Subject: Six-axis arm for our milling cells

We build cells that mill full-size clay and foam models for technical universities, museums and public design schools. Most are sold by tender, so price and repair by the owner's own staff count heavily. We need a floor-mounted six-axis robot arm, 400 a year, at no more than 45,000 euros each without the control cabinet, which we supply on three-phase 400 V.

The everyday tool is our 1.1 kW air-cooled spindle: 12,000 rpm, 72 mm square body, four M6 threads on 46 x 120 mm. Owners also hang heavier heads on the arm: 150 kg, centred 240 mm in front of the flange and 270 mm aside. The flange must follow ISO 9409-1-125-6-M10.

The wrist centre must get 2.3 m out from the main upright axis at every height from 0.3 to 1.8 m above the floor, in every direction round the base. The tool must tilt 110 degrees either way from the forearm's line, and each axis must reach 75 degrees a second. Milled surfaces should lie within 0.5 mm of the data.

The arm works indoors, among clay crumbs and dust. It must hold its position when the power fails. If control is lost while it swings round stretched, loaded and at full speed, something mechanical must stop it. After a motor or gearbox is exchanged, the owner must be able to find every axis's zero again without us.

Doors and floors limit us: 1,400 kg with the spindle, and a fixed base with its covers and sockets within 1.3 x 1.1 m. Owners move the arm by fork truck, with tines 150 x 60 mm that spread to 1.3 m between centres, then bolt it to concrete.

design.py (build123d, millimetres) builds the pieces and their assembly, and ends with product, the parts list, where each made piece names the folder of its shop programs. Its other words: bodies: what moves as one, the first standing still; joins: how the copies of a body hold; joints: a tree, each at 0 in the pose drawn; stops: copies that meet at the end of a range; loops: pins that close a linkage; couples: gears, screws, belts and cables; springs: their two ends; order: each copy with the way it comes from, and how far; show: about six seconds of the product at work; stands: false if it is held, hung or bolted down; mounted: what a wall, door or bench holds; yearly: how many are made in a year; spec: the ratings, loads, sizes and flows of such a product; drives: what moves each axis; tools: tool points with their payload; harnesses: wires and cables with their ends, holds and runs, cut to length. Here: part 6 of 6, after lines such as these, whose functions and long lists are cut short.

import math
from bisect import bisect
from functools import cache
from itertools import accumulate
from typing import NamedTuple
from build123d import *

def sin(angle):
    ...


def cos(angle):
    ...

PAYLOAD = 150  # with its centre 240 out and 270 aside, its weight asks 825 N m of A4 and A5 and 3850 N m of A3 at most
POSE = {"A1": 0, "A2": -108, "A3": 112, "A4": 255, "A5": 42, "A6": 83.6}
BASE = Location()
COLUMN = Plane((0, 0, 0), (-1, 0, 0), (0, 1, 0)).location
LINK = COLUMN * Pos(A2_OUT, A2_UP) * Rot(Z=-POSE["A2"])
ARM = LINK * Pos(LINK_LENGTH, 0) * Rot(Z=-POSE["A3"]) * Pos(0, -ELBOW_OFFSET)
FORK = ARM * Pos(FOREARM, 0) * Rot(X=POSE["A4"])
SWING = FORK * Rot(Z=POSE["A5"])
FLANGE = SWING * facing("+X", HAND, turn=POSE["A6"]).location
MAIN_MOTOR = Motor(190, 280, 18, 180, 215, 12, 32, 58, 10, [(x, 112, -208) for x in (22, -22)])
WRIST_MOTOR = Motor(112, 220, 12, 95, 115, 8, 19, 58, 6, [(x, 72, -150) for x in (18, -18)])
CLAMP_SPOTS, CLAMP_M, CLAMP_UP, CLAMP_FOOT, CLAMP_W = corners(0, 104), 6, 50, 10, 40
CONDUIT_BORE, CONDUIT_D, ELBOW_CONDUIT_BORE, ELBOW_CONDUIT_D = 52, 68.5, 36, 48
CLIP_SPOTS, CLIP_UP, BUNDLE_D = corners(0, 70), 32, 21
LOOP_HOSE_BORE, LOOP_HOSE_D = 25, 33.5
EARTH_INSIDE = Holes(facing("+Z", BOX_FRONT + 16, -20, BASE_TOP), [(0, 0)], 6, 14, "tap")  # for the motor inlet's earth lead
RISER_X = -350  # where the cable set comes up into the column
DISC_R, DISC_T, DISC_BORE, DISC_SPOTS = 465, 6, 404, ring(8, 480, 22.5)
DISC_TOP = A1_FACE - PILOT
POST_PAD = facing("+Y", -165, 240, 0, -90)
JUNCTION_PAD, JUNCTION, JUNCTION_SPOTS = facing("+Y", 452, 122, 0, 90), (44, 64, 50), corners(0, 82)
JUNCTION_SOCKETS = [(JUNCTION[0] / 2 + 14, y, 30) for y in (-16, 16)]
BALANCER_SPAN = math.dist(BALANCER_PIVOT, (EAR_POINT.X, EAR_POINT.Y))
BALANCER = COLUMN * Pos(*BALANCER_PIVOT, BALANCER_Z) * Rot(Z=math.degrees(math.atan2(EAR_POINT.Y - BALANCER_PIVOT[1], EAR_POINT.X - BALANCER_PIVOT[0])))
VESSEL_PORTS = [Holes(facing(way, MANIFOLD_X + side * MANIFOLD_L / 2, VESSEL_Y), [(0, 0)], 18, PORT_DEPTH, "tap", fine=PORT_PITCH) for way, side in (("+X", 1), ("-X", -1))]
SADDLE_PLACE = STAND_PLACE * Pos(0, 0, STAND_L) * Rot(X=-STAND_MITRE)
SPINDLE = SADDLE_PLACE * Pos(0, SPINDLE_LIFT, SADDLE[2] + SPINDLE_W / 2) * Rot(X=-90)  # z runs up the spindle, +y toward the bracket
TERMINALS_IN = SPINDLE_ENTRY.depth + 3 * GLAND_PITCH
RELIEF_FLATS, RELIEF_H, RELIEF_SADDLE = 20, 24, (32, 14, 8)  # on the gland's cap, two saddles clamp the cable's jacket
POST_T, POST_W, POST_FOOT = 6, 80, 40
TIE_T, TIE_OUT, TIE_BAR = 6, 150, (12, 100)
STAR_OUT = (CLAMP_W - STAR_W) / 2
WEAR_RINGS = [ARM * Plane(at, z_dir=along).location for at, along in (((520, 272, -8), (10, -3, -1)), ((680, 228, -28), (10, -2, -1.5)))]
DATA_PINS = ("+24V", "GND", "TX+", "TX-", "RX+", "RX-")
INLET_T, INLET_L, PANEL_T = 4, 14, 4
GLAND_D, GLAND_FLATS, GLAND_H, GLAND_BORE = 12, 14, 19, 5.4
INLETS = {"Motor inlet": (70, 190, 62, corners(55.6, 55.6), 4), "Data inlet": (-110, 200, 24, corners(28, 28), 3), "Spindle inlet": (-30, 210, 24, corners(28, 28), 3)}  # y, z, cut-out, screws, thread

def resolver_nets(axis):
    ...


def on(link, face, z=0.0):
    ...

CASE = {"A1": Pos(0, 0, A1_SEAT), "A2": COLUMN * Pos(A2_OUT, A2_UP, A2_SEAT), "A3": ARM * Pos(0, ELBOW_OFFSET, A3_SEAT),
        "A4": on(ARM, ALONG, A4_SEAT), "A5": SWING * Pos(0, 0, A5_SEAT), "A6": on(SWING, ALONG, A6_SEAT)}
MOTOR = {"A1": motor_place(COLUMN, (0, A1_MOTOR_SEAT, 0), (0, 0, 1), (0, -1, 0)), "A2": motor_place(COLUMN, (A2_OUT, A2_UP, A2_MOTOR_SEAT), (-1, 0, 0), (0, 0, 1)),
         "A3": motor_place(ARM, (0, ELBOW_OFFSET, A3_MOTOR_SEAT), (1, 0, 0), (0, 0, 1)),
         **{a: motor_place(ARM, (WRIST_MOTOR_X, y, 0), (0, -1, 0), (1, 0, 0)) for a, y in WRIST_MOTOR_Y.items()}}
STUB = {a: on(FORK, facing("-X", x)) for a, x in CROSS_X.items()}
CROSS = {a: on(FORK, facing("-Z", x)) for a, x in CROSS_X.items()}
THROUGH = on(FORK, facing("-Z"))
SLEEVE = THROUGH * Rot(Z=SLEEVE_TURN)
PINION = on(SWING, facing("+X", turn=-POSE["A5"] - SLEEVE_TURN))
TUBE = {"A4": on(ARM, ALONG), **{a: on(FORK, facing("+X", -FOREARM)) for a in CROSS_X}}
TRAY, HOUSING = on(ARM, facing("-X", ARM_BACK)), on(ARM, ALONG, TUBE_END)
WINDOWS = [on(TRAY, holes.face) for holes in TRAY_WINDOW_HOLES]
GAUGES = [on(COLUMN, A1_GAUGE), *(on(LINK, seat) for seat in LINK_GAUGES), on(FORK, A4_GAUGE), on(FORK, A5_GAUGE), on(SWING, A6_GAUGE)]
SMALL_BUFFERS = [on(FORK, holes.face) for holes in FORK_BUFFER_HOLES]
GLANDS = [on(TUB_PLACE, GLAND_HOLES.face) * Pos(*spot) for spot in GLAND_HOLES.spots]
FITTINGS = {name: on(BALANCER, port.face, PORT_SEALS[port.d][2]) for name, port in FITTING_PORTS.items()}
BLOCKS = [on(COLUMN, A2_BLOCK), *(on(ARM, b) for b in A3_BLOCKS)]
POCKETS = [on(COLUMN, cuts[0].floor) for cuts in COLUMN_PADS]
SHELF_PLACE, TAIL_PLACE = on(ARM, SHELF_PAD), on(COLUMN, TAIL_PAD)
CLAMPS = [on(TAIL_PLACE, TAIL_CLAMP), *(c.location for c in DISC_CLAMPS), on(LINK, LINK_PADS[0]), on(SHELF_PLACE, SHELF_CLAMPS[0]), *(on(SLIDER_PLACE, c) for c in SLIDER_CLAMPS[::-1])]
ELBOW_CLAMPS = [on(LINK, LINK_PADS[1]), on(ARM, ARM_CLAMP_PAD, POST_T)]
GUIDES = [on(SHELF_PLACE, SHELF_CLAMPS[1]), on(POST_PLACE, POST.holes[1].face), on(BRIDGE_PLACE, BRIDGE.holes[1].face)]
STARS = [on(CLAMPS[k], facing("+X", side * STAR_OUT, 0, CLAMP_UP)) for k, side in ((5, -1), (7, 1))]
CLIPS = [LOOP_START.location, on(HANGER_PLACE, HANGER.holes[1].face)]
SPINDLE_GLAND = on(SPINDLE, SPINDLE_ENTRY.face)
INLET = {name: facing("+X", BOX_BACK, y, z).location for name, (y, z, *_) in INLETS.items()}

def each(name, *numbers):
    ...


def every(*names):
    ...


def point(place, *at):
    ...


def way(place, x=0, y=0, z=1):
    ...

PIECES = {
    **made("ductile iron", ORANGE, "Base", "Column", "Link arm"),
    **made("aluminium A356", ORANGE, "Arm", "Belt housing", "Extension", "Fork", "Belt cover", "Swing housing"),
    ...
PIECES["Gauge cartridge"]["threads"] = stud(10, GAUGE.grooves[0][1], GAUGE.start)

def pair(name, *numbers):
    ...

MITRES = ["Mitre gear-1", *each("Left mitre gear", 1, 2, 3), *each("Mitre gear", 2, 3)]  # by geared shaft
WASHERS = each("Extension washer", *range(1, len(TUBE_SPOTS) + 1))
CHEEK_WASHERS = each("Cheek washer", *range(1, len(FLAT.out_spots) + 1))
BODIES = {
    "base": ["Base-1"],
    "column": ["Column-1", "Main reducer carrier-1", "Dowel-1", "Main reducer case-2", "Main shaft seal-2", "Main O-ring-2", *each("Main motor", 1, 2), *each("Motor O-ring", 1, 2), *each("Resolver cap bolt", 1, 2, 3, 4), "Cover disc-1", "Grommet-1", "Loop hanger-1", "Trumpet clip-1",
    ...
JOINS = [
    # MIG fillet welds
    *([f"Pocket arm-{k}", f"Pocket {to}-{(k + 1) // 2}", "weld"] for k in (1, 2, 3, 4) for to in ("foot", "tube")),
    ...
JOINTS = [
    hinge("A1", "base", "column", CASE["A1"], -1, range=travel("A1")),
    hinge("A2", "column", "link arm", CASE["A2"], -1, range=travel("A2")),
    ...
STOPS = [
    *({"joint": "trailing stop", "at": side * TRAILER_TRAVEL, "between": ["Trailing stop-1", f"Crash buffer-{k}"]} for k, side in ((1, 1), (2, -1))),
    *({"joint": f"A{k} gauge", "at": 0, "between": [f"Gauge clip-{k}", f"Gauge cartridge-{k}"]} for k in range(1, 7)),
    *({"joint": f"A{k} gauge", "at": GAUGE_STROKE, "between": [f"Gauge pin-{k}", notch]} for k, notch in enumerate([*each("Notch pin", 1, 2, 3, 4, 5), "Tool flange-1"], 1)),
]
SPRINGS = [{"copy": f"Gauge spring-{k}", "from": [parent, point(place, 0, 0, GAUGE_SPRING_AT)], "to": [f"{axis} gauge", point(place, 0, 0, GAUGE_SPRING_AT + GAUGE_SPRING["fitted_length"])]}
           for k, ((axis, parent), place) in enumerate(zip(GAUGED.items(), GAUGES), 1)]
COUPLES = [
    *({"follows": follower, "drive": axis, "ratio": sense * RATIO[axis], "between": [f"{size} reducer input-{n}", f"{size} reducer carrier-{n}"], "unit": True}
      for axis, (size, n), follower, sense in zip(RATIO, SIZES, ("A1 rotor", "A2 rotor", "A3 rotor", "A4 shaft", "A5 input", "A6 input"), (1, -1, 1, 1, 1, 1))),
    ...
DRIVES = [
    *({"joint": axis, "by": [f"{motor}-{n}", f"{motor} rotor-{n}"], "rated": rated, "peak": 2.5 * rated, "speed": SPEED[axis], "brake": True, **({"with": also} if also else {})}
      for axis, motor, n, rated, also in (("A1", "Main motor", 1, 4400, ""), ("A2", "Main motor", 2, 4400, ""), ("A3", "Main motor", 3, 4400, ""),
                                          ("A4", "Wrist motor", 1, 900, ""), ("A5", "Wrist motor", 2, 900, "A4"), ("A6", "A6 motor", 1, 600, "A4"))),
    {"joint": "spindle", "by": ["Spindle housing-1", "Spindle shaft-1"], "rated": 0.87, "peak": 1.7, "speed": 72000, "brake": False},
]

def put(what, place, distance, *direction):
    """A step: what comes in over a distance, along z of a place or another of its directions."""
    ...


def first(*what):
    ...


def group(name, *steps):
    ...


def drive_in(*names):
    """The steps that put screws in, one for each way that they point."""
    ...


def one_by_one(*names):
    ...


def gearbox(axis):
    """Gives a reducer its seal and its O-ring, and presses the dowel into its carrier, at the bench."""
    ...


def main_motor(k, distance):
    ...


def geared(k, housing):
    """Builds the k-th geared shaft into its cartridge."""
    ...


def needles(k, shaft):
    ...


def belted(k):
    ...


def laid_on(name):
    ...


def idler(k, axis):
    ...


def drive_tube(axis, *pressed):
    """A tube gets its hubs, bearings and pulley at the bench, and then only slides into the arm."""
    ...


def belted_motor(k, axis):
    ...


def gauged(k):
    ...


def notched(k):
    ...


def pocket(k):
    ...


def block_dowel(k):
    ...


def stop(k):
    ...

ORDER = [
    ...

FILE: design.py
    group("panel", first("Connector panel-1"), put([f"{name}-1" for name in INLETS], BASE, 40, 1, 0, 0), *drive_in("Motor inlet screw", "Round inlet screw")),
    put("@panel", BASE, 50), *drive_in("Panel screw"),
    group("resolver box", first("Resolver box-1"), put(each("Cable gland", *range(1, len(GLANDS) + 1)), GLANDS[0], 10)), put("@resolver box", BASE, 50), *drive_in("Box screw"),
    put("Resolver board-1", BASE, 80), *drive_in("Board screw"),
    group("column", first("Column-1"), put("Balancer pin-1", COLUMN, 50), put("Stop pin-1", BASE, -40), put("Core plug-1", COLUMN, -15), notched(2), block_dowel(1), *drive_in("Column oil plug", "Column keeper screw", "Stop keeper screw"),
          group("disc", first("Cover disc-1"), put("Grommet-1", BASE, -20), put(each("Conduit clamp", 2, 3, 4), BASE, 20), *drive_in("Disc clamp screw")), put("@disc", BASE, -130), *drive_in("Disc screw"),
          put("Loop hanger-1", BASE, -30), *drive_in("Hanger screw"), put("Trumpet clip-1", CLIPS[1], 30), *drive_in("Hanger clip screw")),
    put("@column", BASE, 250), put(every("A1 carrier screw"), BASE, 750), *main_motor(1, 800), *gauged(1),
    gearbox("A2"), put("@A2 reducer", COLUMN, 250), *drive_in("A2 case screw"), *stop(1), put("Buffer-4", BLOCKS[0], -20, 1, 0, 0), *drive_in("A2 block screw"),
    group("link arm", first("Link arm-1"), put("Balancer pin-2", COLUMN, 50), *drive_in("Link keeper screw")),
    put("@link arm", COLUMN, 200), *drive_in("A2 carrier screw", "Link oil plug"), *main_motor(2, 450), *gauged(2), *gauged(3),
    group("tail", first("Tail plate-1"), put("Conduit clamp-1", CLAMPS[0], 20), *drive_in("Tail clamp screw")), put("@tail", COLUMN, 200), *drive_in("Tail screw"),
    group("balancer", first("Balancer barrel-1", "Balancer rod-1"), *(put(pair("Eye bearing", k), BALANCER, 50) for k in (1, 2)), put(each("Eye circlip", 1, 2), BALANCER, 10),
          *(put(copy, place, 20) for k, (name, place) in enumerate(FITTINGS.items(), 1) for copy in (f"Fitting seal-{k}", f"{name}-1")),
          *(put(f"{name}-{k}", on(BALANCER, port.face), 20) for k, port in enumerate(VESSEL_PORTS, 1) for name in ("Accumulator seal", "Accumulator")),
          put("Balancer cover-1", BALANCER, 300, 0, 1, 0), *drive_in("Balancer cover screw")),
    put("@balancer", COLUMN, 200), put(each("Pin circlip", 1, 2), COLUMN, 60),
    group("arm", first("Arm-1"), notched(3), block_dowel(2), block_dowel(3), put(each("Dowel", 7, 8), TUBE["A4"], -20), put("Dowel-9", CASE["A4"], 20),
          gearbox("A3"), put("@A3 reducer", ARM, 100), *drive_in("A3 case screw"), *stop(2), *stop(3), *drive_in("A3 block screw")),
    put("@arm", ARM, -150), *drive_in("A3 carrier screw"), *main_motor(3, 250),
    group("extension", first("Extension-1"), put("Dowel-10", CASE["A4"], 20), put(pair("Steady bearing", 1), CASE["A4"], -20), put("Bearing retainer-2", CASE["A4"], -10), *drive_in("Steady screw")),
    put("@extension", CASE["A4"], 30), *(put(washer, CASE["A4"], 30) for washer in WASHERS), *one_by_one("Extension screw"),
    group("wrist", first("Fork-1"), *(put(f"Small buffer-{k}", SMALL_BUFFERS[k - 1], 12) for k in (1, 2)), *drive_in("Fork oil plug"),
          group("root shafts", *geared(1, "Cartridge-1"), *needles(1, STUB["A5"]),
                group("A6 stub", first("A6 stub-1"), put("Mitre shim-6", STUB["A6"], -90), put("Key-6", STUB["A6"], 20, 1, 0, 0), put(MITRES[5], STUB["A6"], -90), put(pair("Nose bearing", 1), STUB["A6"], -10),
                      put(pair("Thrust bearing", 1), STUB["A6"], 220)), put("@A6 stub", STUB["A6"], -220)),
          put("@root shafts", STUB["A5"], 180), *drive_in("Root cartridge screw"),
          group("A5 cross", *geared(2, "Cartridge-2"), put("Pulley spacer-1", THROUGH, 60), put("Key-7", CROSS["A5"], 20, 1, 0, 0)), put("@A5 cross", THROUGH, 110),
          group("A6 cross", *geared(3, "Cartridge-3"), put("Key-9", CROSS["A6"], 20, 1, 0, 0)), put("@A6 cross", THROUGH, 150), *drive_in("Cross cartridge screw"),
          group("swing", first("Swing housing-1"), group("pinion", *geared(4, "Cartridge-4")), put("@pinion", PINION, 160), *drive_in("Pinion cartridge screw"),
                gearbox("A6"), put("@A6 reducer", PINION, 60), *drive_in("A6 case screw"), gearbox("A5"), put("@A5 reducer", SWING, 60), *drive_in("A5 case screw", "Swing oil plug"), notched(5)),
          put("@swing", FORK, 200, 1, 0, 0),
          group("trunnion", *geared(5, "Trunnion-1"), *needles(3, SLEEVE), put("Key-10", SLEEVE, 20, 1, 0, 0), put(pair("Cheek bearing", 1), THROUGH, 40)),
          put("@trunnion", THROUGH, 110), *drive_in("Trunnion screw"), *belted(3), *belted(4), laid_on("A6 wrist belt-1"),
          put("Through shaft-1", THROUGH, 210), put("Shaft end washer-1", FORK, 90), *drive_in("Shaft end screw"), put("Carrier cap-1", FORK, 70),
          # The swing housing floats until the trunnion and the cheek cap have centred it.
          put("Cheek cap-1", FORK, 50), put("Pull dowel-1", FORK, 50), put(CHEEK_WASHERS, FORK, 20), *drive_in("A5 carrier screw", "Cap screw"),
          *idler(2, "A6"), put("Key-8", THROUGH, 20, 1, 0, 0), *belted(1), *belted(2), laid_on("A5 wrist belt-1"), put("A5 idler foot-1", THROUGH, 40), *idler(1, "A5"),
          put("Belt cover-1", THROUGH, 60), *drive_in("Belt cover screw"),
          group("wrist root", first("Wrist housing-1"), gearbox("A4"), put("@A4 reducer", CASE["A4"], 100), *drive_in("A4 case screw", "Housing oil plug"), notched(4)),
          put("@wrist root", CASE["A4"], -200), *drive_in("A4 carrier screw"),
          group("seal plate", first("Seal plate-1"), put("A4 input seal-1", HOUSING, 10)), put("@seal plate", HOUSING, -40), *drive_in("Seal plate screw"),
          group("mast", first("Mast band-1"), put("Mast-1", CASE["A4"], 30)), put("@mast", CASE["A4"], -200)),
    put("@wrist", CASE["A4"], 120), *one_by_one("Wrist screw", "Band screw"),
    *drive_tube("A4", put(pair("A4 tube bearing", 1), TUBE["A4"], -60), put("Bearing retainer-1", TUBE["A4"], -40), put("Key-11", TUBE["A4"], 20, 1, 0, 0), put("A4 tube pulley-1", TUBE["A4"], -40)),
    *drive_in("Retainer screw"), laid_on("A4 motor belt-1"),
    *drive_tube("A5", put("Key-12", TUBE["A5"], 20, 1, 0, 0), put("A5 tube pulley-1", TUBE["A5"], -50), put(pair("A5 tube bearing", 1), TUBE["A5"], -30)), laid_on("A5 motor belt-1"),
    *drive_tube("A6"), put("Belt housing-1", TUBE["A4"], -90), *drive_in("Belt housing screw"),
    put(["A6 motor-1", "A6 motor rotor-1"], MOTOR["A6"], -80), *belted_motor(1, "A4"), *belted_motor(2, "A5"), *drive_in("A6 motor screw", "Motor plate screw"),
    {"put": each("Window cover", 1, 2), "path": [[12 * v for v in way(WINDOWS[0], 0, 1, 0)], [40 * v for v in way(WINDOWS[0])]]}, *drive_in("Window screw"),
    put("Carrier cap-2", FLANGE, 40), group("flange", first("Tool flange-1"), put("Dowel-6", FLANGE, 20)), put("@flange", FLANGE, 30), *drive_in("A6 carrier screw"),
    put("Gauge bar-1", GAUGES[-1], 20), *drive_in("Gauge bar screw"), *gauged(4), *gauged(5), *gauged(6),
    group("bracket", first("Adapter disc-1"), put("Spindle stand-1", FLANGE, 20), put("Spindle saddle-1", SADDLE_PLACE, 20)), put("@bracket", FLANGE, 30), *one_by_one("Adapter bolt"),
    put(["Spindle housing-1", "Spindle cowl-1", "Spindle nose-1", "Spindle shaft-1"], SADDLE_PLACE, 40), *one_by_one("Spindle screw"), put("Spindle gland-1", SPINDLE_GLAND, 10),
    put("Collet-1", SPINDLE, -40), put("Collet nut-1", SPINDLE, -30), put("Cutter-1", SPINDLE, -40),
    pocket(1), put("@pocket 1", POCKETS[0], 40), pocket(2), put("@pocket 2", POCKETS[1], 40), *drive_in("Pocket bolt"),
    put(["Guide bridge-1", "Guide post-1", "Tool junction-1"], ARM, 30, 0, 1, 0), put("Tie plate-1", ARM, 30, 0, 1, 0), put("Conduit shelf-1", SHELF_PLACE, 10), put("Mast slider-1", ARM, 220, 0, 1, 0),
    *drive_in("Post screw", "Junction screw", "Shelf screw", "Slider screw"),
    *(put(f"Conduit clamp-{k}", CLAMPS[k - 1], 20) for k in (5, 6, 7, 8)), put("Elbow clamp-1", ELBOW_CLAMPS[0], 20), put("Elbow clamp-2", ELBOW_CLAMPS[1], 100, 1, 0, 0),
    *one_by_one("Link clamp screw", "Arm clamp screw", "Mast clamp screw"),
    *(put(f"Conduit guide-{k + 1}", place, 20) for k, place in enumerate(GUIDES)), *one_by_one("Guide screw"),
    {"put": each("Cable star", 1, 2), "in_place": "opened"}, *(put(f"Wear ring-{k}", place, 30) for k, place in enumerate(WEAR_RINGS, 1)), put("Box gasket-1", BASE, 20), put("Box lid-1", BASE, 20), *drive_in("Lid screw"),
    put("Connector hood-1", BASE, 320, 1, 0, 0), *drive_in("Hood screw"), put("Drum half-1", BASE, 450, 0, 1, 0), put("Drum half-2", BASE, -450, 0, 1, 0), *drive_in("Drum screw", "Earth bolt"),
]


def socket(copy, place, mouth, by, *out, **more):
    return {"on": copy, "by": by, "at": point(place, *mouth), "out": way(place, *out), **more}


def holders(name, piece, places, up, *numbers):
    return {f"{name}{k}": {"by": f"{piece}-{k}", "at": point(places[k - 1], 0, 0, up), "along": way(places[k - 1], 1, 0, 0)} for k in numbers}


def breakout(place, at, along):
    return {"at": point(place, *at), "along": way(place, *along)}


def gland(k):
    return {"by": f"Cable gland-{k}", **breakout(GLANDS[k - 1], (0, 0, GLAND_H / 2), (0, 0, 1))}


def led(place, *points):
    return [point(place, *at) for at in points]


def around(*points):
    """Points given as radius, angle and height about axis 1."""
    return led(BASE, *((r * cos(a), r * sin(a), z) for r, a, z in points))


def phases(name, amps, first_pin=0):
    """The three phases and the earth of a motor, on pins 1, 2, 6 and 3 of its M23 plug."""
    return [[net, str(first_pin + pin), str(pin), colour, load]
            for net, pin, colour, load in ((f"U {name}", 1, "black", amps), (f"V {name}", 2, "brown", amps), (f"W {name}", 6, "grey", amps), ("PE", 3, "green-yellow", 0))]


def single_cores(start, end, cores, size):
    return [[net, f"{start}.{a}", f"{end}.{b}", f"{size} ETFE flex 600 V {colour}", amps] for net, a, b, colour, amps in cores]


def motor_wires(k):
    size, amps, brake = ("AWG12", 14, 1.1) if k <= 3 else ("AWG18", 6.5, 0.6)
    first_pin = 6 * (k - 1)
    brakes = [[f"BRAKE{k}{pole}", first_pin + pin, pin, colour, brake] for pole, pin, colour in (("+", 4, "red"), ("-", 5, "blue"))]
    return single_cores("motors", f"power{k}", phases(f"A{k}", amps, first_pin), size) + single_cores("motors", f"power{k}", brakes, "AWG22")


def resolver_cable(k):
    return {"kind": "8x0.14 ETFE screened robot cable, twisted pairs", "from": f"channel{k}", "to": f"resolver{k}", "cores": pairs(resolver_nets(k), 0.05)}


def pairs(nets, amps):
    return [[net, str(pin), str(pin), colour, amps] for pin, (net, colour) in enumerate(zip(nets, CORE_COLOURS), 1)]


def motor_runs(k, start, lengths, place, *points):
    power, resolver = ([start, length, *led(place, *points), f"{end}{k}"] for end, length in zip(("power", "resolver"), lengths))
    return [{"via": power, "cover": "sleeve"}, resolver]


CORE_COLOURS = ("white", "brown", "green", "yellow", "grey", "pink", "blue", "red")
MOTORS = [(drive["by"][0], MOTOR[drive["joint"]], MAIN_MOTOR if k < 3 else WRIST_MOTOR) for k, drive in enumerate(DRIVES[:6])]
CONDUIT = f"conduit {CONDUIT_BORE}"
INSIDE = (0, 0, -INLET_L)
# Supply rails, all from the control cabinet, whose stop circuit cuts the drives and lets the brakes fall in:
#   3 x 400 V from six servo drives, 14 A to each of A1 to A3 and 6.5 A to each of A4 to A6: motor inlet, four cores to each motor
#   24 V brake outputs, 1.1 A to each of A1 to A3 and 0.6 A to each of A4 to A6: motor inlet, two cores to each motor
#   24 V 0.6 A, buffered by the cabinet's battery until the axes stand, and RS-422 to the resolver board: data inlet, data cable. The board excites each resolver and reads it and the winding sensor: resolver cables
#   3 x 400 V 3 A from the spindle's inverter: spindle inlet, four cores to the junction on the arm, tool cable
#   Earth: a core to each motor and to the spindle, a lead from the motor inlet to the base, and the bonding bolt on a foot. The fuses are in the cabinet; the board has its own
HARNESSES = [
    {"name": "Cable set", "after": every("Guide screw")[-1],
     "ends": {"motors": socket("Motor inlet-1", INLET["Motor inlet"], INSIDE, "heavy-duty", 0, 0, -1, amps=23),
              "earth": socket("Earth screw-1", EARTH_INSIDE.face.location, (0, 0, 0), "ring M6", -1, 2, 0, row=way(BASE)),
              "inverter": socket("Spindle inlet-1", INLET["Spindle inlet"], INSIDE, "M23 6", 0, 0, -1),
              "junction": socket("Tool junction-1", on(ARM, JUNCTION_PAD), JUNCTION_SOCKETS[1], "M23 6", 1, 0, 0, fitted_in_place=True, keyed="pins here, sockets on the tool side"),
              **{f"channel{k}": {"board": "Resolver board-1", "ref": f"J{k}", "fitted_in_place": True, "keyed": "a numbered sleeve, and a gland in line with its socket"} for k in range(1, 7)},
              **{f"{end}{k}": socket(copy, place, mouth, by, fitted_in_place=True, keyed="a sleeve with the number of its axis")
                 for k, (copy, place, motor) in enumerate(MOTORS, 1) for end, by, mouth in zip(("power", "resolver"), ("M23 6", "M23 12"), motor.sockets)}},

     "holds": {**holders("clip", "Cable clip", CLIPS, CLIP_UP, 1), **holders("trumpet", "Trumpet clip", CLIPS[1:], CLIP_UP, 1),
               **holders("clamp", "Conduit clamp", CLAMPS, CLAMP_UP, 1, 2, 3, 4, 5), **holders("hinge", "Elbow clamp", ELBOW_CLAMPS, CLAMP_UP, 1, 2),
               "grommet": {"by": "Grommet-1", **breakout(BASE, (-RISER_X, 0, DISC_TOP - DISC_T / 2), (0, 0, 1))},
               **{f"gland{k}": gland(k) for k in range(1, 7)},
               "box": breakout(BASE, (382, 110, 100), (-5, 8, -1)), "riser": breakout(BASE, (-RISER_X, 0, 345), (0, 0, 1)), "shoulder": breakout(BASE, (-260, -80, 485), (-8, 3, 5)),
               "elbow": breakout(ARM, (318, 200, -60), (0, 0, -1)), "flank": breakout(ARM, (170, 200, -140), (-1, 0, 0)),
               "tie": {"tie": "Tie plate-1", **breakout(on(ARM, POST_PAD, POST_T), (-TIE_OUT, 32, -7.2), (0, -1, 0))},
               "tail": breakout(ARM, (-190, 225, -150), (-9, -3, 0)), "drop": breakout(ARM, (-240, 90, -160), (0, -1, 0))},
     "runs": [{"via": ["motors", 278, *led(BASE, (520, 60, 180), (445, 60, 150)), "box"], "cover": "ties"},
              {"via": ["inverter", 312, *led(BASE, (520, -15, 200), (440, 40, 155)), "box"], "cover": "sleeve"},
              ["earth", 160, *led(BASE, (385, 25, 70), (410, 65, 90)), "box"], *([f"channel{k}", 76, f"gland{k}", length, "box"] for k, length in enumerate((116, 138, 165, 195, 215, 245), 1)),
              {"via": ["box", 478, *around((372, 35, 86), (366, 62, 80)), "clip1"], "cover": "braid"},
              # A springy polyurethane hose holds this loop open and takes its wear; its bend rolls round the drum on the liner. The thickest cables in it bear a moving radius of 38.
              {"via": ["clip1", 2240, *around((400, 115, 72), (405, 140, 66), (405, 165, 66), (402, 190, 66), (398, 212, 66), (390, 223, 88), (368, 231, 165), (346, 222, 245), (340, 212, 264), (340, 185, 264),
                                              (340, 160, 264), (340, 130, 264), (351, 105, 232), (366, 75, 190)), "trumpet1"], "cover": f"conduit {LOOP_HOSE_BORE}"},
              {"via": ["trumpet1", 345, *around((385, 26, 192), (360, 7, 220)), "grommet", 54, "riser"], "cover": "braid"},
              *motor_runs(1, "riser", (320, 320), BASE, (280, 0, 418), (175, 0, 420)),
              {"via": ["riser", 755, *led(BASE, (290, -50, 435), (150, -140, 445), (0, -150, 440), (-130, -135, 440)), "shoulder"], "cover": "braid"},
              *motor_runs(2, "shoulder", (230, 235), BASE, (-335, -60, 570)),
              {"via": ["riser", 462, *led(BASE, (378, 10, 425), (458, 60, 455), (570, 115, 448)), "clamp1"], "cover": "braid"},
              {"via": ["clamp1", 1190, *led(BASE, (810, 95, 445), (880, -5, 440), (860, -140, 430), (740, -250, 420), (550, -300, 395), (340, -325, 360)), "clamp2",
                       500, *around((400, -94, 344), (400, -117, 344)), "clamp3", 259, *around((400, -160, 344)), "clamp4",
                       1150, *led(BASE, (-405, 150, 350), (-420, 330, 400), (-440, 440, 520), (-420, 470, 680), (-340, 450, 850), (-280, 438, 980)), "clamp5"], "cover": CONDUIT},
              {"via": ["clamp5", 180, "hinge1", 1540, *led(LINK, (750, 10, 490), (920, 10, 620), (1080, -70, 710), (1150, -240, 620), (1120, -345, 380), (1072, -349, 130)), "hinge2"],
               "cover": f"conduit {ELBOW_CONDUIT_BORE}"},
              {"via": ["hinge2", 60, "elbow"], "cover": "braid"}, {"via": ["elbow", 245, *led(ARM, (335, 192, -140), (400, 166, -160)), "junction"], "cover": "orange sleeve"},
              {"via": ["elbow", 195, *led(ARM, (280, 199, -125)), "flank", 310, "tie", 58, "tail", 156, *led(ARM, (-228, 170, -155)), "drop"], "cover": "braid"},
              *motor_runs(3, "flank", (195, 230), ARM, (70, 175, -140)), *motor_runs(4, "tail", (240, 225), ARM, (-255, 185, -128), (-320, 158, -86)),
              *motor_runs(5, "drop", (345, 320), ARM, (-240, -20, -155), (-262, -95, -130), (-315, -120, -88)), *motor_runs(6, "drop", (235, 215), ARM, (-258, 20, -138), (-315, 0, -88))],
     # Inside the robot, power runs in fine-stranded, thin-wall single cores, laid up together for each motor; the signals beside them are screened pairs.
     "wires": [["PE", "motors.37", "earth.1", "6 mm2 green-yellow"], *(wire for k in range(1, 7) for wire in motor_wires(k)), *single_cores("inverter", "junction", phases("spindle", 3), "AWG20")],
     "cables": [resolver_cable(k) for k in range(1, 7)]},
    {"name": "Data cable", "after": every("Board screw")[-1],
     "ends": {"board": {"board": "Resolver board-1", "ref": "J7", "fitted_in_place": True}, "inlet": socket("Data inlet-1", INLET["Data inlet"], INSIDE, "M23 12", 0, 0, -1)},
     "holds": {"gland": gland(7)},
     "runs": [["board", 170, "gland", 295, *led(BASE, (402, -116, 145), (440, -116, 180)), "inlet"]],
     "cables": [{"kind": "8x0.14 screened cable, twisted pairs", "from": "board", "to": "inlet", "cores": pairs(DATA_PINS, 0.6)}]},
    {"name": "Tool cable", "after": every("Guide screw")[-1],
     "ends": {"junction": socket("Tool junction-1", on(ARM, JUNCTION_PAD), JUNCTION_SOCKETS[0], "M23 6", 1, 0, 0, keyed="sockets here, pins on the robot side"),
              "spindle": socket("Spindle cowl-1", SPINDLE_GLAND, (0, 0, -TERMINALS_IN), "lead")},
     "holds": {**holders("clamp", "Conduit clamp", CLAMPS, CLAMP_UP, 6, 7, 8), **holders("guide", "Conduit guide", GUIDES, CLAMP_UP, 1, 2, 3),
               "relief": {"by": "Spindle gland-1", **breakout(SPINDLE_GLAND, (0, 0, RELIEF_H / 2), (0, 0, 1))},
               **{f"{name}{k}": {"by": f"{piece}-{k}", **breakout(place, (0, 0, 0), (0, 0, 1))}
                  for name, piece, places in (("star", "Cable star", STARS), ("ring", "Wear ring", WEAR_RINGS)) for k, place in enumerate(places, 1)}},
     "runs": [["junction", 705, *led(ARM, (440, 140, -175), (314, 55, -200), (205, -78, -245), (94, -165, -272)), "star1", STAR_OUT, "clamp6"],
              # The stars grip the cable at both ends of the conduit; the clamps and guides hold the conduit, and the wear rings ride in its grooves.
              {"via": ["clamp6", 216, "guide1", 1300, *led(ARM, (-440, -215, -405), (-545, -210, -435), (-613, -115, -420), (-606, 30, -330), (-532, 175, -220), (-441, 278, -110), (-300, 338, -25)), "guide2",
                       528, *led(ARM, (100, 370, -5)), "guide3", 171, "ring1", 168, "ring2", 313, *led(ARM, (806, 215, -50)), "clamp7", 50, "clamp8"], "cover": CONDUIT},
              # This loop is just long enough for A4 and A6 wound fully the same way, two turns in all; the gland's clamp keeps its pull off the terminals.
              ["clamp8", STAR_OUT, "star2", 1840, *led(ARM, (1150, 254, -50), (1219, 210, 20), (1170, 129, 110), (1110, -14, 135), (1100, -153, 80), (1158, -237, 10), (1298, -280, -90), (1417, -225, -170),
                                    (1500, -90, -260), (1545, 30, -295), (1605, 135, -305), (1685, 180, -305)), "relief", TERMINALS_IN + RELIEF_H / 2, "spindle"]],
     "cables": [{"kind": "4x0.75 screened robot cable, 600 V, orange", "from": "junction", "to": "spindle", "cores": phases("spindle", 3)}]},
]
MILLING = [(-13, 8, -9, -24, 8, 4, 0.7), (-12, 16, -16, -27, 8, 9, 0.4), (1, 10, -9, -2, 7, 2, 0.6), (14, 10, -2, 20, 7, 0, 0.6), (12, 30, -22, 6, 9, 13, 0.6),
           (0, 50, -48, -22, 11, 33, 0.7), (-10, 34, -34, -31, 9, 22, 0.7), (0, -26, 0, -22, 10, 31, 1.5), (0, 0, 0, 0, 0, 0, 0.8)]

product = {
    "name": "Six-axis milling robot",
    "yearly": 400,
    "pieces": PIECES,
    "bodies": BODIES,
    "joins": JOINS,
    "joints": JOINTS,
    "stops": STOPS,
    "springs": SPRINGS,
    "loops": [{"between": ["balancer rod", "link arm"], "at": point(BALANCER, BALANCER_SPAN, 0), "axis": way(BALANCER)}],
    "couples": COUPLES,
    "drives": DRIVES,
    "tools": [{"on": "Tool flange-1", "at": point(FLANGE), "payload_kg": PAYLOAD}],
    "harnesses": HARNESSES,
    "order": ORDER,
    "show": [{"move": {**dict(zip(POSE, axes)), "spindle": 1080 * k}, "seconds": seconds} for k, (*axes, seconds) in enumerate(MILLING, 1)],
    "stands": False,
    "mounted": ["Base-1"],
    "spec": {"grams": 1262000,  # 1250 kg of robot, and an estimated 12 kg of tool
             "volts": 400, "mates": [["Tool flange-1", "PCD 125"]], "loads": [{"on": "Tool flange-1", "newtons": round(9.81 * PAYLOAD), "way": [0, 0, -1], "at": point(FLANGE)}]},
}
